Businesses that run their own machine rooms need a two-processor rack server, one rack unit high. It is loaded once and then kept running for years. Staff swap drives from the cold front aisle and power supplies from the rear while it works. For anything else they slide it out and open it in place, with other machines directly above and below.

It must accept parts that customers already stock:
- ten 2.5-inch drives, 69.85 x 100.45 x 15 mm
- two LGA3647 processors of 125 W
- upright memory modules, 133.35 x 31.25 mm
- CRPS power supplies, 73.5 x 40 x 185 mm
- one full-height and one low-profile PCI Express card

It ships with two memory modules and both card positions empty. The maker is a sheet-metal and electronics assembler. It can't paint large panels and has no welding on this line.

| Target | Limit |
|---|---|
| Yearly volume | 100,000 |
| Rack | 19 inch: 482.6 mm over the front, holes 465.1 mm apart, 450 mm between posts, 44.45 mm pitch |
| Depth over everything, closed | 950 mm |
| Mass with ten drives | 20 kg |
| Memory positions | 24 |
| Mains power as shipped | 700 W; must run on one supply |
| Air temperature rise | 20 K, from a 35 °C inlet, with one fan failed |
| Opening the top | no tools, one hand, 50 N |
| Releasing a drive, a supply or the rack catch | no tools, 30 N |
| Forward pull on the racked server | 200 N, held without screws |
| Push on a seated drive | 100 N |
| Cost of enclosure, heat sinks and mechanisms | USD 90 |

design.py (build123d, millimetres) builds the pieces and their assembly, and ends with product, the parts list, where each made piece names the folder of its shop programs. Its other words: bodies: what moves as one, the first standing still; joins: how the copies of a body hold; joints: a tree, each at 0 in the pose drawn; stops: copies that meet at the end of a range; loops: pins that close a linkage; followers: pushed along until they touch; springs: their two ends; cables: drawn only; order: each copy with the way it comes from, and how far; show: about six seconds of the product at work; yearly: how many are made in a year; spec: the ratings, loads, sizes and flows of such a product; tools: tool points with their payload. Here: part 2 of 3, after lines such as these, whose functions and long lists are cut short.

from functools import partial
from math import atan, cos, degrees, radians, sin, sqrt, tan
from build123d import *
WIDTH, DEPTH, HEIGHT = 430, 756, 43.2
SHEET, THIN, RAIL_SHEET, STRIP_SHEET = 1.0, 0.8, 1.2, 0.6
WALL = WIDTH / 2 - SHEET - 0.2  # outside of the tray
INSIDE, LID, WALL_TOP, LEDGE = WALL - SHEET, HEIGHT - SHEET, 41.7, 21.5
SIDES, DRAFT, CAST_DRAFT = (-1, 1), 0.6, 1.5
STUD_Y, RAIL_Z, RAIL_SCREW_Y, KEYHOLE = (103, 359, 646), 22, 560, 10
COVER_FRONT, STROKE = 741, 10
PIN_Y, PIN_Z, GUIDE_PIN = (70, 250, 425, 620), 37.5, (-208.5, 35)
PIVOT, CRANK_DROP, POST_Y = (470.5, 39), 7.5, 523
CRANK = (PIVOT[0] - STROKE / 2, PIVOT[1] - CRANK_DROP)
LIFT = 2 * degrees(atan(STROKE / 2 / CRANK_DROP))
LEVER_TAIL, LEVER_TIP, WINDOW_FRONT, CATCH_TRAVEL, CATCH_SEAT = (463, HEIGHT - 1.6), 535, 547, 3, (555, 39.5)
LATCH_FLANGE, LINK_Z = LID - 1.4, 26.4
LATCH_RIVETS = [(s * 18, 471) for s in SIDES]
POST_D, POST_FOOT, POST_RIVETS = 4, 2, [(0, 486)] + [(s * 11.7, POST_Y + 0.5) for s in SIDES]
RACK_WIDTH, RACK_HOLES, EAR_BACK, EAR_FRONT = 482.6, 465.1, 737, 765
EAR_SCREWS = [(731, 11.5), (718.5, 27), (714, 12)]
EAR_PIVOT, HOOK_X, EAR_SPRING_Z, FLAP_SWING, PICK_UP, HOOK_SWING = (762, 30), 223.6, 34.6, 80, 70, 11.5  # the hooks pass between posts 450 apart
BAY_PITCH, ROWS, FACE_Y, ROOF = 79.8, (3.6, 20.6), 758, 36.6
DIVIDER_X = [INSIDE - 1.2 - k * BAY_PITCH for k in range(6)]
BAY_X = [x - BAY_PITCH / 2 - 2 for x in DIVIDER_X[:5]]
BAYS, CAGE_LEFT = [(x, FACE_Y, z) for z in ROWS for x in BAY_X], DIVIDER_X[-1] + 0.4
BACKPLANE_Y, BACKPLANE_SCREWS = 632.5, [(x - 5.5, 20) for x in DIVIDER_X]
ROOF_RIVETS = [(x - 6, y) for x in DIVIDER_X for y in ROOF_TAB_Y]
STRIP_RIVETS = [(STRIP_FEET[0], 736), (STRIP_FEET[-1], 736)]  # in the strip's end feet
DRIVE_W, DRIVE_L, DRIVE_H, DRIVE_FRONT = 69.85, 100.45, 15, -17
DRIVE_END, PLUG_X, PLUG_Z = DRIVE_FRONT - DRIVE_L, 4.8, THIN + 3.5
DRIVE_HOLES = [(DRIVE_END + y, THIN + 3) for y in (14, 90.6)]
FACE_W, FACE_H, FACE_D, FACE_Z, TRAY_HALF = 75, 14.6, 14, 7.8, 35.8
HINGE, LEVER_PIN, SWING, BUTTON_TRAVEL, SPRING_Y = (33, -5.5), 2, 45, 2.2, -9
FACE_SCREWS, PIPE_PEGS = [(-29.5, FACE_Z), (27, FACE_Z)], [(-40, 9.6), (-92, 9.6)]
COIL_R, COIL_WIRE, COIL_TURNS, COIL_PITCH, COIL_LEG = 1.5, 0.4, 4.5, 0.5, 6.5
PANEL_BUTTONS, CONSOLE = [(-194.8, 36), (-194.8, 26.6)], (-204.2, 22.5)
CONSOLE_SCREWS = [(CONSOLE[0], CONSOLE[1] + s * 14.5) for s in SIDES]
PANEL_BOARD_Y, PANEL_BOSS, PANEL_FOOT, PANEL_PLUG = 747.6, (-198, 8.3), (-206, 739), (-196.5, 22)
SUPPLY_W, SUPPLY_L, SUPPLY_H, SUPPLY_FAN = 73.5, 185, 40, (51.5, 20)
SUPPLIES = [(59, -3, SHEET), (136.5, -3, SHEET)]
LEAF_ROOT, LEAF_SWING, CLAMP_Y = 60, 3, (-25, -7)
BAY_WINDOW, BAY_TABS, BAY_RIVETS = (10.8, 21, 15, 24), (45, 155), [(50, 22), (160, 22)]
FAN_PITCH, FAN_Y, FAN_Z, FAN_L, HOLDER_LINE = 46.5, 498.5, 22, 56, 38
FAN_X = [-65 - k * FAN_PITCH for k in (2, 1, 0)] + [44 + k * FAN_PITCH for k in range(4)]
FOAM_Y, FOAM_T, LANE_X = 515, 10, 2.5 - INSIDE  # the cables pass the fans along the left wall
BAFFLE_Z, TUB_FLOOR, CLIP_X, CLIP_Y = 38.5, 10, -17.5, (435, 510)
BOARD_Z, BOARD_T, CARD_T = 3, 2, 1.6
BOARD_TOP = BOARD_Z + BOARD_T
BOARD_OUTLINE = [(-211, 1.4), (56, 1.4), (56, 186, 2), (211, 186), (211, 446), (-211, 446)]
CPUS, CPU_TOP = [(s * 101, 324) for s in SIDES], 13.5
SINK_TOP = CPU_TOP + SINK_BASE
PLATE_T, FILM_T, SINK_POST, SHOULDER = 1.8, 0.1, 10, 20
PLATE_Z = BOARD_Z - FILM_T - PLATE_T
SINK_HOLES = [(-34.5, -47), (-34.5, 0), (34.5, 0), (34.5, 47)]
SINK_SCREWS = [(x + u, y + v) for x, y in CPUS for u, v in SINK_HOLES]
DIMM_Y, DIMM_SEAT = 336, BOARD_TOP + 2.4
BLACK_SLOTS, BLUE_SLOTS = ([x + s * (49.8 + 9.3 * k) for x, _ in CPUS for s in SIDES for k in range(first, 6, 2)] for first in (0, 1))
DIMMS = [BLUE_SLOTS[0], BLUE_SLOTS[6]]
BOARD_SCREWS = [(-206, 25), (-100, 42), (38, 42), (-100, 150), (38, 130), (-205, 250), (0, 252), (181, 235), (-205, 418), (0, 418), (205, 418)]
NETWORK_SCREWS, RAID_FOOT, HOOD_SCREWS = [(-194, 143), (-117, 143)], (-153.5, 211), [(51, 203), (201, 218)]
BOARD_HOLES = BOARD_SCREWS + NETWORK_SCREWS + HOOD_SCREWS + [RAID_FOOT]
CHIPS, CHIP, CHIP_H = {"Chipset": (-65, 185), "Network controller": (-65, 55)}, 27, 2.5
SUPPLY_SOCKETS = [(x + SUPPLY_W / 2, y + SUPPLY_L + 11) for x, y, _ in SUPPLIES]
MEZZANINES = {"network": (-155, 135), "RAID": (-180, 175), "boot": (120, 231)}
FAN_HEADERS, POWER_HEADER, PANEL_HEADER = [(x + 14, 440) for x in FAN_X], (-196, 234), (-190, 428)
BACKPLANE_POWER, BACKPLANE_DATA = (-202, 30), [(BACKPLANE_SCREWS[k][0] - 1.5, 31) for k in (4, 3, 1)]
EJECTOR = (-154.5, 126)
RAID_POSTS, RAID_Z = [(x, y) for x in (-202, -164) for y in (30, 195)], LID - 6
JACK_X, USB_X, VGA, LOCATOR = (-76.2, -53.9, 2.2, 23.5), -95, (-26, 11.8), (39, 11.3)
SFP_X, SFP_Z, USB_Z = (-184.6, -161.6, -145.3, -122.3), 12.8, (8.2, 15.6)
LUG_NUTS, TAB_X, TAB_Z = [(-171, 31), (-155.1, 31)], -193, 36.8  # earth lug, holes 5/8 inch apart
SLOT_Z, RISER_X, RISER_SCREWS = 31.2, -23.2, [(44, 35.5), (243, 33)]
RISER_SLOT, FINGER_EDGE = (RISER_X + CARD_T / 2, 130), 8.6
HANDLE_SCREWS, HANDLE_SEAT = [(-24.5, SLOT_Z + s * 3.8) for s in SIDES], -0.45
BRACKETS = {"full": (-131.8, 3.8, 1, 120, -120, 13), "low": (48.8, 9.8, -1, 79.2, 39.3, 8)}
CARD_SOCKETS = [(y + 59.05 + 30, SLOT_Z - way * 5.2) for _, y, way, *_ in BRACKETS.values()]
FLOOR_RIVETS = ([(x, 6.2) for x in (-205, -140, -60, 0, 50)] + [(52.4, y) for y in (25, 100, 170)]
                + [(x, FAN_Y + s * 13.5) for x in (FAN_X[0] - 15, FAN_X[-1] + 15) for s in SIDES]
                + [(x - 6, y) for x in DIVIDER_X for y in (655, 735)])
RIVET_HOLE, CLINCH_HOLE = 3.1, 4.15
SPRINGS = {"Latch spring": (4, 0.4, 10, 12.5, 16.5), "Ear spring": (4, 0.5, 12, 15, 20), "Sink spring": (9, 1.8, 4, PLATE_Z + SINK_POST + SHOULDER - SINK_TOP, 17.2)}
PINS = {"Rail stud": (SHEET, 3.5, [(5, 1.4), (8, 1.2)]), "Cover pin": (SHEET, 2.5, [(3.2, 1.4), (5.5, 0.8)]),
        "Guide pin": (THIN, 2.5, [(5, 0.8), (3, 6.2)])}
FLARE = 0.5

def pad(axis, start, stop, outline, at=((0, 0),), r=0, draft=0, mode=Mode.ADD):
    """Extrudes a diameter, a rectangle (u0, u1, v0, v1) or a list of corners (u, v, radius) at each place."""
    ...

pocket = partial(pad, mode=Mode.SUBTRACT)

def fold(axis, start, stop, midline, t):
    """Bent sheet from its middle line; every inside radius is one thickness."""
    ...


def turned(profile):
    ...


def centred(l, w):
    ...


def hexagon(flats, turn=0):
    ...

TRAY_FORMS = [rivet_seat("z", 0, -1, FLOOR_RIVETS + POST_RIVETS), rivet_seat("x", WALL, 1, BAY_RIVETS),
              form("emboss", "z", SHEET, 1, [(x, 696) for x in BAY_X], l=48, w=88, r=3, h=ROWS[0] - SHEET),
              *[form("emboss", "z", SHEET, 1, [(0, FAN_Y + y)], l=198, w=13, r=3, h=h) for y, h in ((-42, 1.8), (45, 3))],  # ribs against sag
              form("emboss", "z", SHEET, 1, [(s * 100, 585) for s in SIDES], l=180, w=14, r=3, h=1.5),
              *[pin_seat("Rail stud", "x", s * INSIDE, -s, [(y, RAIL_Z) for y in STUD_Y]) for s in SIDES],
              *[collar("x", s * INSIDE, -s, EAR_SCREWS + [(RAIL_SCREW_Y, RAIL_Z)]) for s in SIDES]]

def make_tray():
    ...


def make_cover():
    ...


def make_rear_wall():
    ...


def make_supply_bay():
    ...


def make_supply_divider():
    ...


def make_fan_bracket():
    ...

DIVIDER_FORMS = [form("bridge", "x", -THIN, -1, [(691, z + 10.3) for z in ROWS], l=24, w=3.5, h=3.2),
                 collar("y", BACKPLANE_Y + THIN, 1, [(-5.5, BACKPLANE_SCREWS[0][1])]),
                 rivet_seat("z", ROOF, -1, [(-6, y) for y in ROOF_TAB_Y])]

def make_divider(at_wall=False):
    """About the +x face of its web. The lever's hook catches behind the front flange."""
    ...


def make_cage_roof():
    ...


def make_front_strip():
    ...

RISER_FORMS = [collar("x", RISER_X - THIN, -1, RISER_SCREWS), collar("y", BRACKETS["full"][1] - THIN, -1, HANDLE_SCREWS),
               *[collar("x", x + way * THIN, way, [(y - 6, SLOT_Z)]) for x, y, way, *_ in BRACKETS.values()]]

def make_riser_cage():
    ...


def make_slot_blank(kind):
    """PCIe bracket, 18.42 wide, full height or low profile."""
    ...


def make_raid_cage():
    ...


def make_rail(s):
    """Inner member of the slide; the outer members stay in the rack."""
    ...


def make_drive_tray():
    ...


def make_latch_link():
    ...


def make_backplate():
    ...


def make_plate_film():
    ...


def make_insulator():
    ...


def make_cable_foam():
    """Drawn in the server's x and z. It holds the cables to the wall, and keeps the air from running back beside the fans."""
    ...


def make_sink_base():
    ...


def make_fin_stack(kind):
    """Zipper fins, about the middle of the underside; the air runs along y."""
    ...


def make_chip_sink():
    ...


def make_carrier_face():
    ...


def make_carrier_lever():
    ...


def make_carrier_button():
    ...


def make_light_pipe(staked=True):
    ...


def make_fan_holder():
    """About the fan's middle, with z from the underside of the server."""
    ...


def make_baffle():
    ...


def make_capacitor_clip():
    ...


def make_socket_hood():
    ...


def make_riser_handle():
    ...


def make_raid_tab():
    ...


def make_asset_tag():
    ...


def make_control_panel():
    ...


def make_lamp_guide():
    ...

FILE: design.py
def make_ear(s):
    tip, cheek, mirrored = RACK_WIDTH / 2, HOOK_X - 2.7, lambda corners: [(s * x, *rest) for x, *rest in corners]
    span = lambda x0, x1, *z: (*sorted((s * x0, s * x1)), *z)
    with BuildPart() as ear:
        pad("y", EAR_BACK, EAR_FRONT, mirrored([(WALL, 1.2), (tip, 1.2, 6), (tip, 42.4, 6), (WALL, 42.4)]), draft=0.8)
        pocket("x", s * 210, s * 245, [(752, 43), (EAR_FRONT, 39), (EAR_FRONT, 43)])
        pocket("y", EAR_FRONT, EAR_BACK + 2, mirrored([(cheek, 3.2), (239.5, 3.2, 4.5), (239.5, 37.4, 3), (cheek, 37.4)]), draft=1.2)
        pocket("y", EAR_FRONT, 750, span(216, 219.6, 0, HEIGHT), draft=CAST_DRAFT)  # channel for a bezel
        pocket("y", EAR_FRONT, 757, span(cheek, 239.2, 35, 45), draft=1.2)  # room for the flap, and its open stop
        pad("y", EAR_BACK + 2, EAR_FRONT, span(228, 231.2, 2.5, 6.8), draft=1.2)  # its shut stop
        pad("y", EAR_BACK + 2, EAR_BACK + 6, 2.7, [(s * HOOK_X, EAR_SPRING_Z)], draft=CAST_DRAFT)
        pocket("y", EAR_BACK, EAR_BACK + 2, 5.5, [(s * RACK_HOLES / 2, 21.8)])  # rack screw, behind the flap
        pocket("y", EAR_BACK, EAR_BACK + 2, span(HOOK_X - 1.2, HOOK_X + 1.2, 13.7, 25))
        pad("x", s * WALL, s * (WALL + 2.2), [(EAR_BACK + 1, 6), (708, 7, 3), (708, 31.5, 3), (EAR_BACK + 1, 32.5)])
        pocket("z", 0, 40, mirrored([(WALL + 2.2, EAR_BACK), (WALL + 1.8, 707), (WALL + 3, 707), (WALL + 3, EAR_BACK)]))
        pocket("x", s * WALL, s * (WALL + 3), 3.4, EAR_SCREWS)
        pocket("x", s * 217, s * tip, 2.5, [EAR_PIVOT])
    return ear.part

def make_ear_latch(s):
    """The flap swings up to uncover the rack screw; its last ten degrees lower the hook."""
    inner, outer, back, (y, z) = 222.6, 238.6, EAR_FRONT + 2, EAR_PIVOT
    barrel = [(back, z + 2), (y + 1.5, z + 2), (y, z + 3), (y - 3, z + 3, 2), (y - 3, z - 3, 2), (y, z - 3), (y + 1.5, z - 2), (back, z - 2)]
    with BuildPart() as latch:
        pad("x", s * inner, s * outer, [(EAR_FRONT, 3.8), (back + 3, 3.8, 1), (back + 3, 36.2, 1), (back, 36.2), *barrel, (back, 6), (EAR_FRONT, 6)], draft=0.6)
        pocket("x", s * inner, s * (HOOK_X + 2.6), (y - 4, back, z - 4, z + 4))
        for edge, way in ((3.8, 1), (36.2, -1)):
            pocket("y", back - 3, back + 4, [(s * (outer - 4), edge - way), (s * (outer - 4), edge), (s * outer, edge, 3.9), (s * outer, edge + 4 * way), (s * (outer + 1), edge + 4 * way), (s * (outer + 1), edge - way)])
        pocket("x", s * inner, s * outer, 2.7, [EAR_PIVOT])
    return latch.part


def make_ear_hook():
    """About its middle plane. It catches behind the rack's rail bracket, and the flap's back presses on its horn."""
    (y, z), seat, up = EAR_PIVOT, EAR_BACK + 2 + SPRINGS["Ear spring"][3], EAR_SPRING_Z
    horn = [complex(y, z) + complex(EAR_FRONT + 2 - y, rise) * complex(cos(radians(PICK_UP)), sin(radians(PICK_UP))) for rise in (2.5, 5.6)]
    tang = [(seat, up + 2), (seat, up + 0.9), (seat - 3, up + 0.8), (seat - 3, up - 0.8), (seat, up - 0.9)]
    outline = [(y + 3.3, z - 3), (y + 3.3, z + 2.5), *[(p.real, p.imag) for p in horn], *tang, (seat, 25, 1), (731, 25), (731, 28), (729.5, 28), (724, 23), (724, 19), (756, 19)]
    with BuildPart() as hook:
        for s in SIDES:
            pad("x", 0, s, outline, draft=0.8)
            pad("x", s, s * 2.35, 5.6, [EAR_PIVOT], draft=CAST_DRAFT)
            pocket("x", s * 2, s * 0.8, (720, EAR_BACK - 3, 15, 30), draft=CAST_DRAFT)  # thinner behind the ear, to clear the post when skewed
        pocket("x", -3, 3, 2.7, [EAR_PIVOT])
    return hook.part


def make_latch_housing():
    tail = PIVOT[1] + (LEVER_TAIL[0] - PIVOT[0]) * sin(radians(LIFT)) + (LEVER_TAIL[1] - PIVOT[1]) * cos(radians(LIFT))
    with BuildPart() as housing:
        pad("z", LID, 22.8, (-15.7, 15.7, 459.3, 542), r=2.5, draft=CAST_DRAFT)
        pad("z", LID, 35.5, (-15.7, 15.7, 530, 569.3), r=2.5, draft=CAST_DRAFT)
        pad("z", LATCH_FLANGE, LID, (-21, 21, 459.3, 490), r=3)
        pocket("z", LID, 24.3, (-14.1, 14.1, 460.9, 540.4), r=1, draft=CAST_DRAFT)
        pocket("z", LID, 37, (-14.1, 14.1, 535, CATCH_SEAT[0] + SPRINGS["Latch spring"][3]), r=1, draft=CAST_DRAFT)
        pad("z", 24.3, 41.6, centred(5, 3), [(s * 12.6, LEVER_TIP - 0.8) for s in SIDES], draft=CAST_DRAFT)  # stops of lever and catch
        pad("z", 24.3, tail, centred(1.9, 7.4), [(s * 9.5, 464) for s in SIDES], draft=CAST_DRAFT)  # stops of the open lever
        pad("z", 24.3, LINK_Z - 0.6, centred(1.6, 26), [(s * 4.7, POST_Y + 3) for s in SIDES])
        pad("z", 22.8, LEDGE + 0.2, centred(1.8, 24), [(s * 6, POST_Y + 5) for s in SIDES])  # skids that land on the shelf
        pad("z", 37, 40, centred(1.4, 7), [(s * 3, 564.5) for s in SIDES])
        pocket("z", 22.8, 24.3, (-3.7, 3.7, POST_Y - 4.2, POST_Y + STROKE + 4.2), r=3)
        pocket("z", LATCH_FLANGE, LID, RIVET_HOLE, LATCH_RIVETS)
        pocket("x", -16, 16, 2.5, [PIVOT])
    return housing.part


def make_latch_post():
    """Its long ribbed foot lies under the baffle's tub and takes the link's pull into the floor."""
    floor, top, rear = SHEET + THIN, LEDGE - THIN - 0.1, POST_Y - 6.5
    with BuildPart() as post:
        for start, end, d, draft in ((top, LINK_Z - 0.8, 6.5, 1), (LINK_Z - 0.8, LINK_Z + 2, POST_D + 0.05, 1), (LINK_Z + 2, LINK_Z + 3.4, POST_D - 0.05, 40)):
            pad("z", start, end, d, [(0, POST_Y)], draft=draft)
        pad("z", floor, floor + POST_FOOT, (-15.5, 15.5, 481, POST_Y + 5.5), r=2, draft=CAST_DRAFT)
        pad("z", floor + POST_FOOT, TUB_FLOOR - 1.8, (-1.2, 1.2, 482, rear + 1.5), [(s * x, 0) for s in SIDES for x in (6, 11)], draft=CAST_DRAFT)
        pad("z", floor + POST_FOOT, TUB_FLOOR - 1.9, (-11, 11, rear - 1, rear + 1), draft=CAST_DRAFT)
        pad("z", floor + POST_FOOT, top, (-7.6, 7.6, rear, POST_Y + 5), r=1, draft=CAST_DRAFT)
        pocket("z", floor, top - 2.5, (-5.2, 5.2, rear + 2.2, POST_Y + 2.8), r=1, draft=CAST_DRAFT)
        pocket("z", floor, floor + POST_FOOT, RIVET_HOLE + 0.1, POST_RIVETS, draft=CAST_DRAFT)
    return post.part


def make_latch_lever():
    rear, under = LEVER_TAIL
    lug = [(rear, under), (rear + 0.3, CRANK[1] - 2.6, 2), (rear + 5.5, CRANK[1] - 2.6, 2), (rear + 14, under)]
    with BuildPart() as lever:
        pad("z", under, HEIGHT, (-13.5, 13.5, rear, LEVER_TIP), r=0.8)
        for s in SIDES:
            pad("z", under, 27, centred(2.4, 20), [(s * 3.7, rear + 7)], draft=1)
        pocket("x", -6, 6, [(rear - 5, under), *lug, (rear + 20, under), (rear + 20, 20), (rear - 5, 20)])
        pad("z", under, 36, centred(1.8, 64), [(s * 12.6, rear + 35) for s in SIDES], draft=CAST_DRAFT)
        tongue = [(-1.8, under), (0, under), (0, 38.8), (2.3, 38.8), (2.3, 38.4), (0.6, 36.4), (-1.6, 36.4)]
        pad("x", -6, 6, tongue, [(LEVER_TIP, 0)])
        pocket("x", -14, 14, 2.7, [PIVOT])
        pocket("x", -6, 6, 2, [CRANK])
    return lever.part


def make_latch_catch():
    nose, (seat, _) = LEVER_TIP + 0.7, CATCH_SEAT
    with BuildPart() as catch:
        pad("z", 39, 40.5, (-13.6, 13.6, nose, seat))
        pocket("x", -14, 14, [(nose, 39.4), (nose + 0.9, 40.5), (nose, 40.5)])
        for z in ((39, 37), (40.5, LID - 0.15)):
            pad("z", *z, [(-13.6, 541), (-12.1, 541), (-12.1, seat - 1.5), (12.1, seat - 1.5), (12.1, 541), (13.6, 541), (13.6, seat), (-13.6, seat)])
        pad("z", 40.5, HEIGHT - 0.2, (-13.6, 13.6, WINDOW_FRONT - CATCH_TRAVEL - 2, WINDOW_FRONT - CATCH_TRAVEL))
    return catch.part


# Pins and springs
def pin_profile(name, staked=True):
    t, tail, steps = PINS[name]
    r, z = tail / 2, t
    spare = FLARE**2 * (r + FLARE / 3) / r**2  # length of tail that fills the countersink
    profile = [(0, 0), (r + FLARE, 0), (r, FLARE)] if staked else [(0, -spare), (r, -spare)]
    profile.append((r, t))
    for d, length in steps:
        profile += [(d / 2, z), (d / 2, z := z + length)]
    point = 0.8 if name == "Guide pin" else 0.2
    return profile[:-1] + [(d / 2, z - point), (d / 2 - point, z), (0, z)]


def make_pin(name, staked=True):
    with BuildPart() as pin:
        turned(pin_profile(name, staked))
    return pin.part


def make_spring(name):
    outer, wire, _, fitted, _ = SPRINGS[name]
    with BuildPart() as spring:  # the room that the fitted coil takes
        pad("z", 0, fitted, outer)
        pocket("z", 0, fitted, outer - 2 * wire)
    return spring.part


def make_lever_spring():
    """Torsion spring about its own axis; both legs point to -x."""
    rise = COIL_TURNS * COIL_PITCH / 2
    with BuildPart() as spring:
        pad("z", -rise - COIL_WIRE / 2, rise + COIL_WIRE / 2, 2 * COIL_R + COIL_WIRE)
        pocket("z", -rise - COIL_WIRE / 2, rise + COIL_WIRE / 2, 2 * COIL_R - COIL_WIRE)
        pad("x", 0, -COIL_LEG, COIL_WIRE - 0.02, [(s * COIL_R, s * rise) for s in SIDES])
    return spring.part


# Bare boards, each with its underside at z = 0
def make_mainboard():
    with BuildPart() as board:
        pad("z", 0, BOARD_T, BOARD_OUTLINE)
        pocket("z", 0, BOARD_T, 3.2, BOARD_HOLES)
        pocket("z", 0, BOARD_T, 4.5, SINK_SCREWS)
    return board.part


def make_backplane():
    """Drawn in the server's x and z; its top side faces the fans."""
    with BuildPart() as board:
        pad("z", 0, BOARD_T, (-211.5, 211.5, 3, 37))
        pocket("z", 0, BOARD_T, (-30, 24, 12, 20.5), [(x, 0) for x in BAY_X], r=2)
        pocket("z", 0, BOARD_T, (-30, 24, 30.5, 42), [(x, 0) for x in BAY_X], r=2)
        pocket("z", 0, BOARD_T, (-216, -205, 17, 23), r=1.5)  # way for the panel's cable
        pocket("z", 0, BOARD_T, 3.2, BACKPLANE_SCREWS)
    return board.part


def make_riser_board():
    """Drawn in the server's y and z."""
    with BuildPart() as board:
        pad("z", 0, CARD_T, [(39, 17), (64, 17, 1), (64, FINGER_EDGE), (196, FINGER_EDGE), (196, 17, 1), (249, 17), (249, 40.5), (39, 40.5)])
        pocket("z", 0, CARD_T, 3.2, RISER_SCREWS)
    return board.part


def make_panel_board():
    """Drawn in the server's x and z; its top side faces the fans."""
    with BuildPart() as board:
        pad("z", 0, CARD_T, (-210.8, -190.6, 5.4, 41))
        pocket("z", 0, CARD_T, 2.4, [PANEL_BOSS])
    return board.part


# Bought parts
def make_screw(d, length, head, height):
    with BuildPart() as screw:
        turned([(0, -length), (d / 2, -length), (d / 2, 0), (head / 2, 0), (head / 2, 0.4 * height), (0.3 * head, height), (0, height)])
    return screw.part


def make_round(d, length, bore=0):
    with BuildPart() as part:
        turned([(bore / 2, 0), (d / 2, 0), (d / 2, length), (bore / 2, length)])
    return part.part


def make_rivet(grip):
    with BuildPart() as rivet:  # countersunk and semi-tubular, as set
        turned([(0, 0), (2.05, 0), (1.5, 0.55), (1.5, grip), (2.3, grip), (2, grip + 0.6), (0.9, grip + 0.6), (0.9, 0.8), (0, 0.8)])
    return rivet.part


def make_lug_nut():
    with BuildPart() as nut:  # its skirt flared into the wall's countersink
        turned([(2, 0), (2.7 + FLARE, 0), (2.7, FLARE), (2.7, THIN), (3.55, THIN), (3.55, 6), (2, 6)])
    return nut.part


def make_sink_screw():
    with BuildPart() as screw:  # about its seat on the post; four springs put about 900 N on the socket once the backplate has bowed
        turned([(0, -5), (1.5, -5), (1.5, 0), (2.5, 0), (2.5, SHOULDER), (5, SHOULDER), (5, SHOULDER + 3), (0, SHOULDER + 3)])
        pocket("z", SHOULDER + 0.8, SHOULDER + 3, hexagon(3))
    return screw.part


def make_socket(l, w, h, slot=None, funnel=0):
    """A plain connector standing on z = 0, with a slot (length, width, depth) in its top."""
    with BuildPart() as socket:
        pad("z", 0, h, centred(l, w))
        if slot:
            pocket("z", h, h - slot[2], centred(*slot[:2]))
        if funnel:
            pocket("z", h, h - funnel, centred(slot[0] + 2 * funnel, slot[1] + 2 * funnel), draft=44)
    return socket.part

def make_drive():
    with BuildPart() as drive:
        pad("z", THIN, THIN + DRIVE_H, (-DRIVE_W / 2, DRIVE_W / 2, DRIVE_END, DRIVE_FRONT), r=1.5)
        pocket("y", DRIVE_END, DRIVE_END + 5, centred(46, 7), [(PLUG_X, PLUG_Z)])
        pad("y", DRIVE_END + 0.3, DRIVE_END + 5, centred(33.4, 1.2), [(PLUG_X, PLUG_Z)])
        for s in SIDES:
            pocket("x", s * 30, s * 36, 3, DRIVE_HOLES)
        pocket("z", THIN, THIN + 4, 3, [(s * 61.72 / 2, y) for s in SIDES for y, _ in DRIVE_HOLES])
    return drive.part


def blades(y0, y1, hub):
    """A five-bladed rotor about the y axis."""
    with BuildPart() as rotor:
        pad("y", y0, y1, hub)
        with Locations([Rot(0, 72 * k, 0) * Pos(0, (y0 + y1) / 2, 13.5) * Rot(0, 0, 45) for k in range(5)]):
            Box(10, 0.8, 9)
    return rotor.part


def make_fan():
    half = FAN_L / 2
    with BuildPart() as fan:  # its two rotors turn, but are drawn as one with the frame
        pad("y", -half, half, 39.6)
        for y0, y1 in ((-half, 4 - half), (-4, 4), (half - 4, half)):
            pad("y", y0, y1, centred(40, 40), r=3)
        pocket("y", -half, half, 38)
        pocket("y", -half, half, 3.5, [(16 * s, 16 * k) for s in SIDES for k in SIDES])
        pad("y", -2, 2, centred(39, 1.5))
        add([blades(1 - half, 0, 20), blades(0, half - 1, 20)])
    return fan.part

def make_supply():
    """About the lower left corner of its face."""
    x, z = SUPPLY_FAN
    corners = [(x + 16 * s, z + 16 * k) for s in SIDES for k in SIDES]
    with BuildPart() as supply:
        pad("y", 0, SUPPLY_L, (0, SUPPLY_W, 0, SUPPLY_H), r=0.6)
        pocket("y", 0, LEAF_ROOT, (0, 0.6 + LEAF_ROOT * tan(radians(LEAF_SWING)), 10, 27))
        pocket("y", 0, 20, (9, 29, 9, 37))
        pocket("y", 0.8, 29, (x - 19.7, x + 19.7, 0.6, SUPPLY_H))
        pocket("y", 0, 0.8, [(19.6 * cos(radians(a)), 19.6 * sin(radians(a))) for a in (22.5 + 45 * k for k in range(8))], [SUPPLY_FAN])
        pad("y", 0, 0.8, 22, [SUPPLY_FAN])
        for s in SIDES:
            pad("y", 0, 0.8, [(-15, -s * 14), (-14, -s * 15), (15, s * 14), (14, s * 15)], [SUPPLY_FAN])
        pad("y", 0, -1.6, 5.4, corners, draft=25)
        for cross in (centred(3, 0.7), centred(0.7, 3)):
            pocket("y", -1.6, -0.6, cross, corners)
    return supply.part


def make_supply_board():
    with BuildPart() as card:  # CRPS card edge
        pad("y", SUPPLY_L, SUPPLY_L + 11, (7, 66.5, 8.5, 10.1))
    return card.part


def make_supply_fan():
    x, z = SUPPLY_FAN
    with BuildPart() as fan:
        pad("y", 0.8, 29, (x - 19.7, x + 19.7, 0.6, SUPPLY_H - 0.2), r=2)
        pocket("y", 0.8, 27, 38, [SUPPLY_FAN])
        pad("y", 16, 27, 20, [SUPPLY_FAN])
        pad("y", 4, 16, 3, [SUPPLY_FAN])
    return fan.part


def make_supply_rotor():
    with BuildPart() as rotor:
        add(blades(2, 15.9, 20))
        pocket("y", 3.9, 16, 3.1)
    return rotor.part


def make_inlet():
    """IEC 60320 C14, on end."""
    x, z, across, along = 19, 23, 16.3 / 2, 24.25 / 2
    with BuildPart() as inlet:
        pad("y", 0, 20, (9, 29, 9, 37))
        pad("y", -2, 0, (7, 30.5, 6.5, 39.5), r=1.5)
        pocket("y", -2, 15, [(across, -along), (across, along), (5 - across, along), (-across, along - 5), (-across, 5 - along), (5 - across, -along)], [(x, z)])
        pad("y", 15, 3, centred(4, 2), [(x + 2, z + 7 * s) for s in SIDES])
        pad("y", 15, 0, centred(4, 2), [(x - 2, z)])
    return inlet.part


def make_supply_handle():
    with BuildPart() as handle:  # folded down round the fan
        pad("y", -5, -2, [(30.5, 12), (30.5, 0, 4), (73, 0, 4), (73, 12), (70.5, 12), (70.5, 2.6, 2), (33, 2.6, 2), (33, 12)])
        pad("y", -2, 0, centred(2.5, 3), [(31.75, 10.5), (71.75, 10.5)])
    return handle.part


def make_supply_leaf():
    with BuildPart() as leaf:
        fold("z", 10.5, 26.5, [(0.3, LEAF_ROOT), (0.3, -3.5), (6, -6.5), (6, -9)], 0.6)
        pad("z", 14.5, 22.5, [(0, 14), (-2, 14), (-2, 15), (0, 22)])  # barb
    return leaf.part


def make_supply_tab():
    with BuildPart() as tab:
        pad("x", 4.6, 7.6, (-25, -9, 10, 27), r=2.5)
        fillet(tab.faces().filter_by(Axis.X).edges(), 0.8)
    return tab.part


def make_cord_strap():
    with BuildPart() as strap:
        pad("z", 1.2, 2.4, [(-2.2, 0), (-2.2, -88, 2), (2.2, -88, 2), (2.2, 0)], [(19, 0)])
        pad("y", 0, -3, (15.5, 22.5, 0.6, 5))
    return strap.part


def make_cord_clamp():
    with BuildPart() as clamp:
        pad("y", 0, -13, 21, [(19, 14)])
        pad("y", 0, -13, (15, 23, 0, 5))
        pad("y", -2, -11, (28, 32, 8, 18), r=0.8)
        pad("y", -4, -9, (31, 37, 8, 10))
        pocket("y", 0, -13, 18, [(19, 14)])
        pocket("y", 0, -13, (16.8, 21.2, 1.2, 2.4))
    return clamp.part


def make_jack():
    """RJ45, latch up; about the middle of its lower front edge."""
    with BuildPart() as jack:
        pad("y", 0, 21, (-8.8, 8.8, 0, 12.6))
        pocket("y", 0, 9, (-5.95, 5.95, 1.6, 8.4))
        pocket("y", 0, 11.2, (-3.15, 3.15, 7, 10))
        pocket("y", 0, 2.4, (-2.03, 2.03, 10, 11.6))
        pocket("y", 2.4, 11.2, (-3.15, 3.15, 10, 11.6))
        pocket("y", 0, 0.4, centred(2.6, 1.6), [(s * 6.4, 10.6) for s in SIDES])
    return jack.part


def make_usb():
    with BuildPart() as usb:
        pad("y", THIN + 0.1, 17.5, (-7.2, 7.2, BOARD_TOP, 19.4))
        pad("y", 0, 1, centred(13.3, 5.8), [(0, z) for z in USB_Z])
        pocket("y", 0, 9, centred(12.5, 5.1), [(0, z) for z in USB_Z])
    return usb.part


def make_usb_tongues():
    with BuildPart() as tongues:
        pad("y", 0.4, 9, centred(11.2, 1.8), [(0, 1.1)])
    return tongues.part


D_SHELL = [(-8.1, 3.9, 2), (-6.9, -3.9, 2), (6.9, -3.9, 2), (8.1, 3.9, 2)]


def make_vga():
    """DE-15, about its middle at the wall."""
    with BuildPart() as vga:
        pad("y", THIN + 0.1, 14, (-15.4, 15.4, BOARD_TOP - VGA[1], 6.2))
        pad("y", 1, -4.6, D_SHELL)
        pad("y", 1, -4.6, hexagon(4.75), [(s * 12.5, 0) for s in SIDES])
        pocket("y", -4.6, 0, 2.4, [(s * 12.5, 0) for s in SIDES])
    return vga.part


def make_vga_insert():
    with BuildPart() as insert:
        pad("y", -4.6, -5.8, [(0.95 * x, 0.9 * z, r) for x, z, r in D_SHELL])
        pocket("y", -4.8, -5.8, 1.1, [(2.29 * (k - 2) + (0.57 if row else -0.57), 1.98 * row) for row in (-1, 0, 1) for k in range(5)])
    return insert.part


def make_locator():
    with BuildPart() as switch:
        pad("y", 1.5, 9, (-4, 4, BOARD_TOP - LOCATOR[1], 4))
        pad("y", 1.5, -0.8, 5)
    return switch.part


def make_network_card():
    low = BOARD_TOP + 1.5
    with BuildPart() as card:
        pad("z", low, low + CARD_T, (-200, -111, 1.6, 150))
        pad("z", BOARD_TOP, low, 6, NETWORK_SCREWS)
        pocket("z", BOARD_TOP, low + CARD_T, 3.2, NETWORK_SCREWS)
        pad("z", low + CARD_T, 12, centred(40, 40), [(-155, 90)])
        pad("z", 12, 19, centred(1, 40), [(-173 + 4 * k, 90) for k in range(10)])
        pad("z", low, BOARD_TOP + 0.4, centred(30, 3), [MEZZANINES["network"]])
    return card.part


def make_network_ports():
    """Four SFP cages behind a vented plate."""
    cages = [(x, SFP_Z) for x in SFP_X]
    with BuildPart() as ports:
        pad("y", THIN + 0.1, 1.5, (-200, -111, 5.8, 19.4))
        pad("y", 0, 49.1, centred(14.6, 9.4), cages)
        pocket("y", 0, 48.8, centred(14, 8.95), cages)
        pocket("y", 0, 1.5, centred(2.2, 2.2), [(x + 1.6 * s, SFP_Z + 3.2 * k) for x in (-195.2, -173.1, -133.8) for s in SIDES for k in (-1, 0, 1)])
        pad("y", 38.4, 47.6, (-5.6, 5.6, -4.5, 0.9), cages)
        pocket("y", 38.4, 44.4, (-4.7, 4.7, -2.37, -1.07), cages)
    return ports.part


def make_raid_card():
    under = RAID_Z - CARD_T
    with BuildPart() as card:
        pad("z", under, RAID_Z, (-207, -149, 20, 200))
        pocket("z", under, RAID_Z, 3.2, RAID_POSTS + [EJECTOR])
        pad("z", under, under - 3, centred(36, 50), [(-180, 110)])
        pad("z", under - 3, 23, centred(1, 50), [(-196 + 4 * k, 110) for k in range(9)])
        pad("z", under, BOARD_TOP + 0.4, centred(30, 3), [MEZZANINES["RAID"]])
        pad("z", under, under - 11, centred(24, 14), [(-183, 197)])
    return card.part


def make_raid_ejector():
    with BuildPart() as ejector:
        pad("z", RAID_Z, 40.5, 12, [EJECTOR])
        pad("z", RAID_Z - CARD_T, RAID_Z, 3.24, [EJECTOR])
        pad("z", RAID_Z, 40, [(-161, 110), (-156, 110), (-153, 126), (-148.5, 132), (-148.5, 164, 1.5), (-152.5, 164, 1.5), (-152.5, 134), (-160, 126)])
    return ejector.part


def make_boot_carrier():
    with BuildPart() as card:
        pad("z", 9, 9 + CARD_T, (47, 146, 213, 249), r=2)
        pad("z", 9 + CARD_T, 13.4, (55, 84, 217, 245))
        pad("z", 9 + CARD_T, 11.6, centred(9, 9), [(110, 232)])
        pad("z", 9, BOARD_TOP + 0.4, centred(30, 3), [MEZZANINES["boot"]])
    return card.part


def make_boot_socket():
    (x, y), top = MEZZANINES["boot"], 9 + CARD_T
    latch = [(-2.5, BOARD_TOP), (-2.5, 9), (0.2, 9), (0.2, top + 0.05), (-0.5, top + 0.05), (0.4, top + 2), (1.5, top + 2), (1.5, BOARD_TOP)]
    with BuildPart() as socket:
        pad("z", BOARD_TOP, BOARD_TOP + 1.2, (47, 146, y - 3, y + 3))
        pad("z", BOARD_TOP, 8.4, centred(34, 6), [(x, y)])
        for s, end in zip(SIDES, (47, 146)):
            pad("y", y - 3, y + 3, [(s * u, z) for u, z in latch], [(end, 0)])
        pocket("z", BOARD_TOP + 0.4, 8.4, centred(30, 3), [(x, y)])
    return socket.part


def make_cpu_socket():
    with BuildPart() as socket:
        pad("z", BOARD_TOP, 7, centred(78, 104), r=3)
        pad("z", 7, 11, centred(61, 81))
        pocket("z", 9, 11, centred(56.7, 76.2))
        pocket("z", BOARD_TOP, 7, 4.6, SINK_HOLES)
        pocket("z", BOARD_TOP, 8, centred(17, 21))  # well for the capacitors
    return socket.part


def make_cpu():
    with BuildPart() as cpu:
        pad("z", 9, 10.5, centred(56.5, 76))
        pad("z", 10.5, CPU_TOP, centred(50, 66), r=3)
    return cpu.part


def make_dimm_slot():
    with BuildPart() as slot:
        pad("z", BOARD_TOP, 11, centred(6.4, 142))
        pad("z", 11, 24, centred(5.4, 7), [(0, s * 67.5) for s in SIDES])
        pocket("z", DIMM_SEAT, 24, centred(1.36, 133.5))
    return slot.part


def make_dimm():
    with BuildPart() as dimm:
        pad("z", DIMM_SEAT, DIMM_SEAT + 31.25, centred(1.4, 133.35))
        pad("x", -1.8, 1.8, centred(10, 11), [(13 * k, z) for k in range(-4, 5) for z in (19, 31.5)])
    return dimm.part


def make_console():
    with BuildPart() as console:
        pad("y", PANEL_BOARD_Y, FACE_Y - 1.5, centred(6.5, 34), [CONSOLE])
        pad("y", FACE_Y - 1.5, FACE_Y + 0.3, centred(4.6, 22), [CONSOLE], r=1)
        pocket("y", FACE_Y + 0.3, FACE_Y - 4, centred(3.2, 19.5), [CONSOLE])
        pocket("y", FACE_Y - 1.5, FACE_Y - 7, 2.5, CONSOLE_SCREWS)
    return console.part


def make_push_button():
    with BuildPart() as button:  # standing on its board
        turned([(0, 2.4), (1.45, 2.4), (1.45, 7.4), (3.65, 7.4), (3.65, 10.5), (3.2, 10.9), (0, 10.9)])
    return button.part


def at(x, y, z, up=(0, 0, 1)):
    return Plane((x, y, z), x_dir=(0, 1, 0) if up[0] else (1, 0, 0), z_dir=up).location


X, Y, Z, LEFT, REAR, DOWN = (1, 0, 0), (0, 1, 0), (0, 0, 1), (-1, 0, 0), (0, -1, 0), (0, 0, -1)

if __name__ == "__main__":
    rivet, short_rivet, strip_rivet, long_rivet, post_rivet = (
        make_rivet(grip) for grip in (SHEET + THIN, 2 * THIN, THIN + STRIP_SHEET, HEIGHT - LATCH_FLANGE, SHEET + THIN + POST_FOOT))
    pan4, pan5, pan6, pan8 = (make_screw(3, length, 5.6, 2.4) for length in (4, 5, 6, 8))
    button_head, wafer_head, tapping, console_screw = make_screw(3, 4, 5.7, 1.65), make_screw(3, 4, 5, 0.8), make_screw(2.2, 6.5, 4.2, 1.83), make_screw(2.5, 5, 5, 2.1)
    standoff, card_post, sink_post, lug_nut = make_round(4.2, 3, 3), make_round(4.2, LID - RAID_Z, 3), make_round(4.2, SINK_POST, 3), make_lug_nut()
    stud, cover_pin, guide_pin = (make_pin(name) for name in PINS)
    latch_spring, ear_spring, sink_spring = (make_spring(name) for name in SPRINGS)
    divider, drive_tray, face, lever, button = make_divider(), make_drive_tray(), make_carrier_face(), make_carrier_lever(), make_carrier_button()
    pipe, lever_spring, lever_pin, ear_pin, drive = make_light_pipe(), make_lever_spring(), make_round(LEVER_PIN, 14), make_round(2.5, 24), make_drive()
    supply, supply_fan, rotor, inlet, handle = make_supply(), make_supply_fan(), make_supply_rotor(), make_inlet(), make_supply_handle()
    supply_board, leaf, tab, strap, clamp = make_supply_board(), make_supply_leaf(), make_supply_tab(), make_cord_strap(), make_cord_clamp()
    holder, fan, backplate, plate_film, cpu_socket, cpu = make_fan_holder(), make_fan(), make_backplate(), make_plate_film(), make_cpu_socket(), make_cpu()
    base, middle_fins, side_fins, sink_screw = make_sink_base(), make_fin_stack("middle"), make_fin_stack("side"), make_sink_screw()
    slot, dimm, jack, tongue, push_button = make_dimm_slot(), make_dimm(), make_jack(), make_usb_tongues(), make_push_button()
    supply_socket, drive_socket = make_socket(66, 10.6, 16, (60.1, 2, 8), 1.5), make_socket(41, 4.6, FACE_Y + DRIVE_END + 4.6 - BACKPLANE_Y, (34, 1.6, 5.2), 1.2)
    mezzanine, card_socket, switch = make_socket(34, 6, 1.4, (30, 2.96, 1)), make_socket(89, 7.5, 11, (85, 1.8, 7.6), 0.5), make_socket(6, 6, 4, (3, 3, 2))
    fan_header, power_plug, data_plug, panel_plug = make_socket(15, 8, 9), make_socket(14, 10, 16), make_socket(13, 10, 22), make_socket(8, 8, 6)
    chip, chip_sink, ear_hook = make_socket(CHIP, CHIP, CHIP_H), make_chip_sink(), make_ear_hook()
    carriers, supplies = [Pos(place) for place in BAYS], [Pos(place) for place in SUPPLIES]
    rear_of_backplane, rear_of_panel = BACKPLANE_Y - BOARD_T, PANEL_BOARD_Y - CARD_T
    assembly = Compound(children=[
        Pos() * make_tray(),  # Tray-1
        Pos() * make_rear_wall(),  # Rear wall-1
        Pos() * make_supply_bay(),  # Supply bay-1
        Pos() * make_supply_divider(),  # Supply divider-1
        Pos() * make_fan_bracket(),  # Fan bracket-1
        Pos(DIVIDER_X[0], 0) * make_divider(at_wall=True),  # End divider-1
        *[Pos(x, 0) * divider for x in DIVIDER_X[1:]],  # Divider
        Pos() * make_cage_roof(),  # Cage roof-1
        Pos() * make_front_strip(),  # Front strip-1
        Pos() * make_asset_tag(),  # Asset tag-1
        Pos() * make_insulator(),  # Insulator-1
        *[at(x, y, 0) * rivet for x, y in FLOOR_RIVETS],  # Rivet
        *[at(WALL, y, z, LEFT) * rivet for y, z in BAY_RIVETS],  # Rivet
        *[at(x, y, ROOF) * short_rivet for x, y in ROOF_RIVETS],  # Short rivet
        *[at(x, y, ROOF) * strip_rivet for x, y in STRIP_RIVETS],  # Strip rivet
        *[at(x, y, 0) * standoff for x, y in BOARD_HOLES + [PANEL_FOOT]],  # Standoff
        *[at(x, THIN, z, REAR) * lug_nut for x, z in LUG_NUTS],  # Earth nut
        *[at(s * INSIDE, y, RAIL_Z, (s, 0, 0)) * stud for s in SIDES for y in STUD_Y],  # Rail stud
        at(GUIDE_PIN[0], THIN, GUIDE_PIN[1], REAR) * guide_pin,  # Guide pin-1
        Pos() * make_latch_post(),  # Latch post-1
        *[at(x, y, 0) * post_rivet for x, y in POST_RIVETS],  # Post rivet
        Pos() * make_rail(-1),  # Left rail-1
        Pos() * make_rail(1),  # Right rail-1
        Pos() * make_ear(-1),  # Left ear-1
        Pos() * make_ear(1),  # Right ear-1
        Pos() * make_ear_latch(-1),  # Left ear latch-1
        Pos() * make_ear_latch(1),  # Right ear latch-1
        *[Pos(s * HOOK_X, 0) * ear_hook for s in SIDES],  # Ear hook
        *[at(s * 217, *EAR_PIVOT, (s, 0, 0)) * ear_pin for s in SIDES],  # Ear pin
        *[at(s * HOOK_X, EAR_BACK + 2, EAR_SPRING_Z, Y) * ear_spring for s in SIDES],  # Ear spring
        *[at(s * (WALL + 2.1), y, z, (s, 0, 0)) * button_head for s in SIDES for y, z in EAR_SCREWS],  # Side screw
        *[at(s * (WALL + RAIL_SHEET), RAIL_SCREW_Y, RAIL_Z, (s, 0, 0)) * button_head for s in SIDES],  # Side screw
        Pos() * make_cover(),  # Cover-1
        *[at(s * WIDTH / 2, y, PIN_Z, (-s, 0, 0)) * cover_pin for s in SIDES for y in PIN_Y],  # Cover pin
        Pos() * make_latch_housing(),  # Latch housing-1
        Pos() * make_latch_lever(),  # Latch lever-1
        Pos() * make_latch_link(),  # Latch link-1
        Pos() * make_latch_catch(),  # Latch catch-1
        at(-15, *PIVOT, X) * make_round(2.5, 30),  # Pivot pin-1
        at(-6, *CRANK, X) * make_round(2, 12),  # Crank pin-1
        *[at(x, y, HEIGHT, DOWN) * long_rivet for x, y in LATCH_RIVETS],  # Long rivet
        *[c * drive_tray for c in carriers],  # Drive tray
        *[c * face for c in carriers],  # Carrier face
        *[c * lever for c in carriers],  # Carrier lever
        *[c * button for c in carriers],  # Carrier button
        *[c * pipe for c in carriers],  # Light pipe
        *[c * at(*HINGE, FACE_Z - 7) * lever_pin for c in carriers],  # Lever pin
        *[c * at(*HINGE, FACE_Z) * lever_spring for c in carriers],  # Lever spring
        *[c * at(-13.5, SPRING_Y, FACE_Z, LEFT) * latch_spring for c in carriers],  # Latch spring

        at(0, *CATCH_SEAT, Y) * latch_spring,  # Latch spring-11
        *[c * at(x, -FACE_D - THIN, z, REAR) * tapping for c in carriers for x, z in FACE_SCREWS],  # Tapping screw
        *[at(TAB_X + s * 3.5, 2, TAB_Z, Y) * tapping for s in SIDES],  # Tapping screw
        at(PANEL_BOSS[0], rear_of_panel, PANEL_BOSS[1], REAR) * tapping,  # Tapping screw-23
        *[c * drive for c in carriers],  # Drive
        *[c * at(s * TRAY_HALF, y, z, (s, 0, 0)) * wafer_head for c in carriers for s in SIDES for y, z in DRIVE_HOLES],  # Drive screw
        at(0, BACKPLANE_Y, 0, REAR) * make_backplane(),  # Backplane-1
        *[at(x + PLUG_X, BACKPLANE_Y, z + PLUG_Z, Y) * drive_socket for x, _, z in BAYS],  # Drive socket
        *[at(x, rear_of_backplane, z, REAR) * data_plug for x, z in BACKPLANE_DATA],  # Data connector
        at(*POWER_HEADER, BOARD_TOP) * power_plug,  # Power connector-1

        at(BACKPLANE_POWER[0], rear_of_backplane, BACKPLANE_POWER[1], REAR) * power_plug,  # Power connector-2
        at(*PANEL_HEADER, BOARD_TOP) * panel_plug,  # Panel connector-1
        at(PANEL_PLUG[0], rear_of_panel, PANEL_PLUG[1], REAR) * panel_plug,  # Panel connector-2
        Pos() * make_control_panel(),  # Control panel-1
        Pos() * make_lamp_guide(),  # Lamp guide-1
        at(0, PANEL_BOARD_Y, 0, REAR) * make_panel_board(),  # Panel board-1
        Pos() * make_console(),  # Console socket-1
        *[at(x, FACE_Y - 0.4, z, Y) * console_screw for x, z in CONSOLE_SCREWS],  # Console screw
        *[at(x, PANEL_BOARD_Y, z, Y) * switch for x, z in PANEL_BUTTONS],  # Switch
        *[at(x, PANEL_BOARD_Y, z, Y) * push_button for x, z in PANEL_BUTTONS],  # Switch button
        at(0, 0, BOARD_Z) * make_mainboard(),  # Mainboard-1
        *[at(x, 0, BOARD_TOP) * jack for x in JACK_X],  # Network jack
        at(USB_X, 0, 0) * make_usb(),  # USB socket-1
        *[at(USB_X, 0, z) * tongue for z in USB_Z],  # USB tongue
        at(VGA[0], 0, VGA[1]) * make_vga(),  # VGA socket-1
        at(VGA[0], 0, VGA[1]) * make_vga_insert(),  # VGA insert-1
        at(LOCATOR[0], 0, LOCATOR[1]) * make_locator(),  # Locator lamp-1
        *[at(x, y + 8, BOARD_TOP + 5.3, REAR) * supply_socket for x, y in SUPPLY_SOCKETS],  # Supply socket
        *[at(x, y, BOARD_TOP) * fan_header for x, y in FAN_HEADERS],  # Fan header
        *[at(x, y, BOARD_TOP) * mezzanine for x, y in (MEZZANINES["network"], MEZZANINES["RAID"])],  # Mezzanine socket
        Pos() * make_boot_socket(),  # Boot socket-1
        at(*RISER_SLOT, BOARD_TOP) * make_socket(7.5, 140, 11, (CARD_T - 0.04, 132.3, 7.4), 0.5),  # Riser slot-1
        *[at(x, DIMM_Y, 0) * slot for x in BLACK_SLOTS],  # Black memory slot
        *[at(x, DIMM_Y, 0) * slot for x in BLUE_SLOTS],  # Blue memory slot
        *[at(x, DIMM_Y, 0) * dimm for x in DIMMS],  # Memory module
        *[at(x, y, PLATE_Z) * backplate for x, y in CPUS],  # Backplate
        *[at(x, y, BOARD_Z - FILM_T) * plate_film for x, y in CPUS],  # Plate film
        *[at(x, y, PLATE_Z) * sink_post for x, y in SINK_SCREWS],  # Sink post
        *[at(x, y, 0) * cpu_socket for x, y in CPUS],  # Processor socket
        *[at(x, y, 0) * cpu for x, y in CPUS],  # Processor
        *[at(x, y, CPU_TOP) * base for x, y in CPUS],  # Sink base
        *[at(x, y, SINK_TOP) * middle_fins for x, y in CPUS],  # Middle fins
        *[at(x + s * 34.5, y + k * 23.5, SINK_TOP) * side_fins for x, y in CPUS for s in SIDES for k in SIDES],  # Side fins
        *[at(x, y, SINK_TOP) * sink_spring for x, y in SINK_SCREWS],  # Sink spring
        *[at(x, y, PLATE_Z + SINK_POST) * sink_screw for x, y in SINK_SCREWS],  # Sink screw
        at(*CHIPS["Chipset"], BOARD_TOP) * chip,  # Chipset-1
        at(*CHIPS["Network controller"], BOARD_TOP) * chip,  # Network controller-1
        *[at(x, y, BOARD_TOP + CHIP_H) * chip_sink for x, y in CHIPS.values()],  # Chip sink
        Pos() * make_network_card(),  # Network card-1
        Pos() * make_network_ports(),  # Network ports-1
        Pos() * make_boot_carrier(),  # Boot carrier-1
        Pos() * make_socket_hood(),  # Socket hood-1
        Pos() * make_raid_cage(),  # RAID cage-1
        Pos() * make_raid_tab(),  # RAID tab-1
        Pos() * make_raid_card(),  # RAID card-1
        Pos() * make_raid_ejector(),  # RAID ejector-1
        *[at(x, y, LID, DOWN) * card_post for x, y in RAID_POSTS],  # Card post
        Pos() * make_riser_cage(),  # Riser cage-1
        Pos() * make_riser_handle(),  # Riser handle-1
        Pos() * make_slot_blank("full"),  # Full blank-1
        Pos() * make_slot_blank("low"),  # Low blank-1
        at(RISER_X, 0, 0, X) * make_riser_board(),  # Riser board-1
        at(RISER_X, *CARD_SOCKETS[0], LEFT) * card_socket,  # Card socket-1
        at(RISER_X + CARD_T, *CARD_SOCKETS[1], X) * card_socket,  # Card socket-2
        *[at(x, rear_of_backplane, z, REAR) * pan4 for x, z in BACKPLANE_SCREWS],  # Short screw
        *[at(RISER_X + CARD_T, y, z, X) * pan4 for y, z in RISER_SCREWS],  # Short screw
        *[at(x, HANDLE_SEAT, z, REAR) * pan4 for x, z in HANDLE_SCREWS],  # Short screw
        *[at(x - way * THIN, y - 6, SLOT_Z, (-way, 0, 0)) * pan4 for x, y, way, *_ in BRACKETS.values()],  # Short screw
        *[at(x, y, BOARD_TOP) * pan5 for x, y in BOARD_SCREWS],  # Board screw
        at(*PANEL_FOOT, 5) * pan5,  # Board screw-12
        *[at(x, y, RAID_Z - CARD_T, DOWN) * pan5 for x, y in RAID_POSTS],  # Board screw
        at(*RAID_FOOT, BOARD_TOP + SHEET) * pan6,  # Foot screw-1
        *[at(x, y, BOARD_TOP + 1.5 + CARD_T) * pan8 for x, y in NETWORK_SCREWS],  # Card screw
        *[at(x, y, BOARD_TOP + 3) * pan8 for x, y in HOOD_SCREWS],  # Card screw
        *[at(x, FAN_Y, 0) * holder for x in FAN_X],  # Fan holder
        *[at(x, FAN_Y, FAN_Z) * fan for x in FAN_X],  # Fan
        at(0, FOAM_Y, 0, REAR) * make_cable_foam(),  # Cable foam-1
        Pos() * make_baffle(),  # Air baffle-1
        Pos() * make_capacitor_clip(),  # Capacitor clip-1
        *[s * supply for s in supplies],  # Supply
        *[s * supply_board for s in supplies],  # Supply board
        *[s * supply_fan for s in supplies],  # Supply fan
        *[s * at(SUPPLY_FAN[0], 0, SUPPLY_FAN[1]) * rotor for s in supplies],  # Supply rotor
        *[s * inlet for s in supplies],  # Mains inlet
        *[s * handle for s in supplies],  # Supply handle
        *[s * leaf for s in supplies],  # Supply latch
        *[s * tab for s in supplies],  # Release tab
        *[s * strap for s in supplies],  # Cord strap
        *[s * Pos(0, y) * clamp for s, y in zip(supplies, CLAMP_Y)],  # Cord clamp
    ])


def each(piece, count, first=1):
    return [f"{piece}-{k}" for k in range(first, first + count)]


def made(material, finish, *pieces, **more):
    return {piece: {"folder": piece.lower().replace(" ", "_"), "material": material, "finish": finish, **more} for piece in pieces}


def bought(name, finish="zinc steel", material="steel", **more):
    return {"bought": name, "finish": finish, "material": material, **more}


def unit(name, finish, grams, material="PBT-GF30 V0", **more):
    return bought(name, finish, material, grams=grams, **more)


def joined(how, copies, others):
    """Joins each copy to one other, or to its own in a list."""
    return [[copy, others if isinstance(others, str) else others[k], how] for k, copy in enumerate(copies)]


def put(copies, way=None, travel=50, **more):
    return {"put": [copies] if isinstance(copies, str) else copies, **({"from": way, "travel": travel} if way else {}), **more}


def joint(name, kind, on, place, axis, span=None, **more):
    return {"name": name, "type": kind, "on": on, "moves": name, "at": place, "axis": axis, **({"range": span} if span else {}), **more}


def stop(name, where, *between):
    return {"joint": name, "at": where, "between": between}


def spring(copy, start, end):
    return {"copy": copy, "from": start, "to": end}


def cable(d, *points, finish="black rubber"):
    return {"d": d, "finish": finish, "through": [["frame", *point] for point in points]}


def thread(d, pitch, start, end, male=False):
    return {"male": male, "d": d, "pitch": pitch, "from": start, "to": end}


def tapped(forms, t):
    """The threads of a stamping's collars."""
    point = lambda axis, w, u, v: {"x": (w, u, v), "y": (u, w, v), "z": (u, v, w)}[axis]
    return [thread(3, 0.5, point(f["axis"], f["face"] - f["way"] * t, *place), point(f["axis"], f["face"] + f["way"] * f["h"], *place))
            for f in forms if f["form"] == "extrude" for place in f["places"]]


GALVANISED, PLASTIC, FILLED, STEEL = "galvanised steel DX51D", "PC-ABS V0", "PBT-GF30 V0", "zinc steel"
BLACK, BLUE, GREEN, SILVER, MASK = "black plastic", "#7d8fd6 plastic", "#9fd43a plastic", "#c9cacc plastic", "#1d6b3c plastic"
SUPPLY = "hot-swap power supply CRPS 770 W, 100-240 V in, 12 V out, with fuse, C14 inlet, fan and cord strap"
NETWORK, RAID, USB, VIDEO = "network card 4 x SFP28 15 W", "RAID card 12 W", "USB 3.0 socket, type A, stacked pair", "VGA socket DE-15"
SWITCH = "push switch 6 x 6 with lit cap, 12 V 50 mA"

pieces = {
    **made(GALVANISED, STEEL, "Cover", "Rear wall", "Supply bay", "Supply divider", "Fan bracket", "Cage roof", "Front strip", "Left rail", "Right rail",
           "RAID cage", "Full blank", "Low blank", "Drive tray", "Latch link", "Backplate"),
    **made(GALVANISED, STEEL, "Tray", threads=tapped(TRAY_FORMS, SHEET)),
    **made(GALVANISED, STEEL, "Divider", "End divider", threads=tapped(DIVIDER_FORMS, THIN)),
    **made(GALVANISED, STEEL, "Riser cage", threads=tapped(RISER_FORMS, THIN)),
    **made("PC V0", BLACK, "Insulator", "Plate film"), **made("foam", "black rubber", "Cable foam"),
    **made("aluminium 6063-T6", "aluminium", "Chip sink"), **made("copper", "nickel", "Sink base"), **made("copper", "#c8b39a nickel", "Middle fins", "Side fins"),
    **made("zinc", "#c9cacc paint", "Left ear", "Right ear", "Left ear latch", "Right ear latch"),
    **made("zinc", STEEL, "Latch housing", "Latch lever", "Latch post", "Ear hook"),
    **made(FILLED, SILVER, "Carrier face", "Carrier lever"), **made(PLASTIC, SILVER, "Carrier button", "Control panel"),
    **made(PLASTIC, BLACK, "Air baffle", "Socket hood"), **made(PLASTIC, GREEN, "Fan holder", "Latch catch"),
    **made(PLASTIC, BLUE, "Riser handle", "RAID tab", "Capacitor clip", "Asset tag"), **made("PC V0", "clear", "Lamp guide"),
    **made("PC V0", "clear", "Light pipe", set=True),
    **made("cold-heading steel C10C", STEEL, *PINS, set=True), **made("spring steel", "steel", *SPRINGS, "Lever spring"),
    **made("FR4", MASK, "Mainboard", "Backplane", "Riser board", "Panel board"),  # mainboard and riser have power and management copper, but no fast lanes
    **{piece: bought(f"countersunk semi-tubular rivet 3 x {length}", set=True) for piece, length in (("Strip rivet", 2.5), ("Short rivet", 3), ("Rivet", 3.5), ("Long rivet", 4), ("Post rivet", 5.5))},
    **{piece: {"bought": size} for piece, size in {  # the machine screws have a locking patch and the standoffs a clinching groove
        "Short screw": "ISO7045 M3x4", "Board screw": "ISO7045 M3x5", "Foot screw": "ISO7045 M3x6", "Card screw": "ISO7045 M3x8", "Side screw": "ISO7380 M3x4",
        "Console screw": "ISO7045 M2.5x5", "Tapping screw": "TAPPING 2.2x6.5", "Standoff": "STANDOFF M3x3", "Sink post": "STANDOFF M3x10",
        "Card post": "STANDOFF M3x6"}.items()},
    **{piece: bought(f"knurled pin {size}, hardened") for piece, size in (("Lever pin", "2 x 14"), ("Crank pin", "2 x 12"), ("Ear pin", "2.5 x 24"), ("Pivot pin", "2.5 x 30"))},
    "Earth nut": bought("rivet standoff M4 x 5", set=True, threads=[thread(4, 0.7, (0, 0, 0), (0, 0, 6))]),
    "Drive screw": bought("wafer-head screw M3 x 4", threads=[thread(3, 0.5, (0, 0, 0), (0, 0, -4), True)]),
    "Sink screw": bought("heat-sink shoulder screw 5 x 20, M3, head 10", threads=[thread(3, 0.5, (0, 0, 0), (0, 0, -5), True)]),
    "Drive": unit("drive 2.5 inch SAS, 15 mm, 8 W", "aluminium", 210, "aluminium",
                  threads=[thread(3, 0.5, (s * DRIVE_W / 2, y, z), (s * 30, y, z)) for s in SIDES for y, z in DRIVE_HOLES]),
    "Supply": unit(SUPPLY, STEEL, 800, "steel"), "Supply board": unit(SUPPLY, MASK, 3, "FR4"), "Supply fan": unit(SUPPLY, BLACK, 35), "Supply rotor": unit(SUPPLY, BLACK, 10),
    "Mains inlet": unit(SUPPLY, BLACK, 12), "Supply handle": unit(SUPPLY, BLACK, 4), "Release tab": unit(SUPPLY, GREEN, 1),
    "Supply latch": unit(SUPPLY, "stainless steel", 5, "stainless spring steel 301", flexible=True),
    "Cord strap": unit(SUPPLY, BLACK, 1, "PA6 V0"), "Cord clamp": unit(SUPPLY, BLACK, 2, "PA6 V0"),
    "Fan": unit("fan 40 x 56 twin rotor 12 V 18 W 30 CFM 900 Pa", "#38383c plastic", 90),
    "Processor": unit("processor LGA3647 16 cores 125 W", "nickel", 110, "copper"), "Processor socket": unit("socket LGA3647 with bolster plate", "steel", 90),
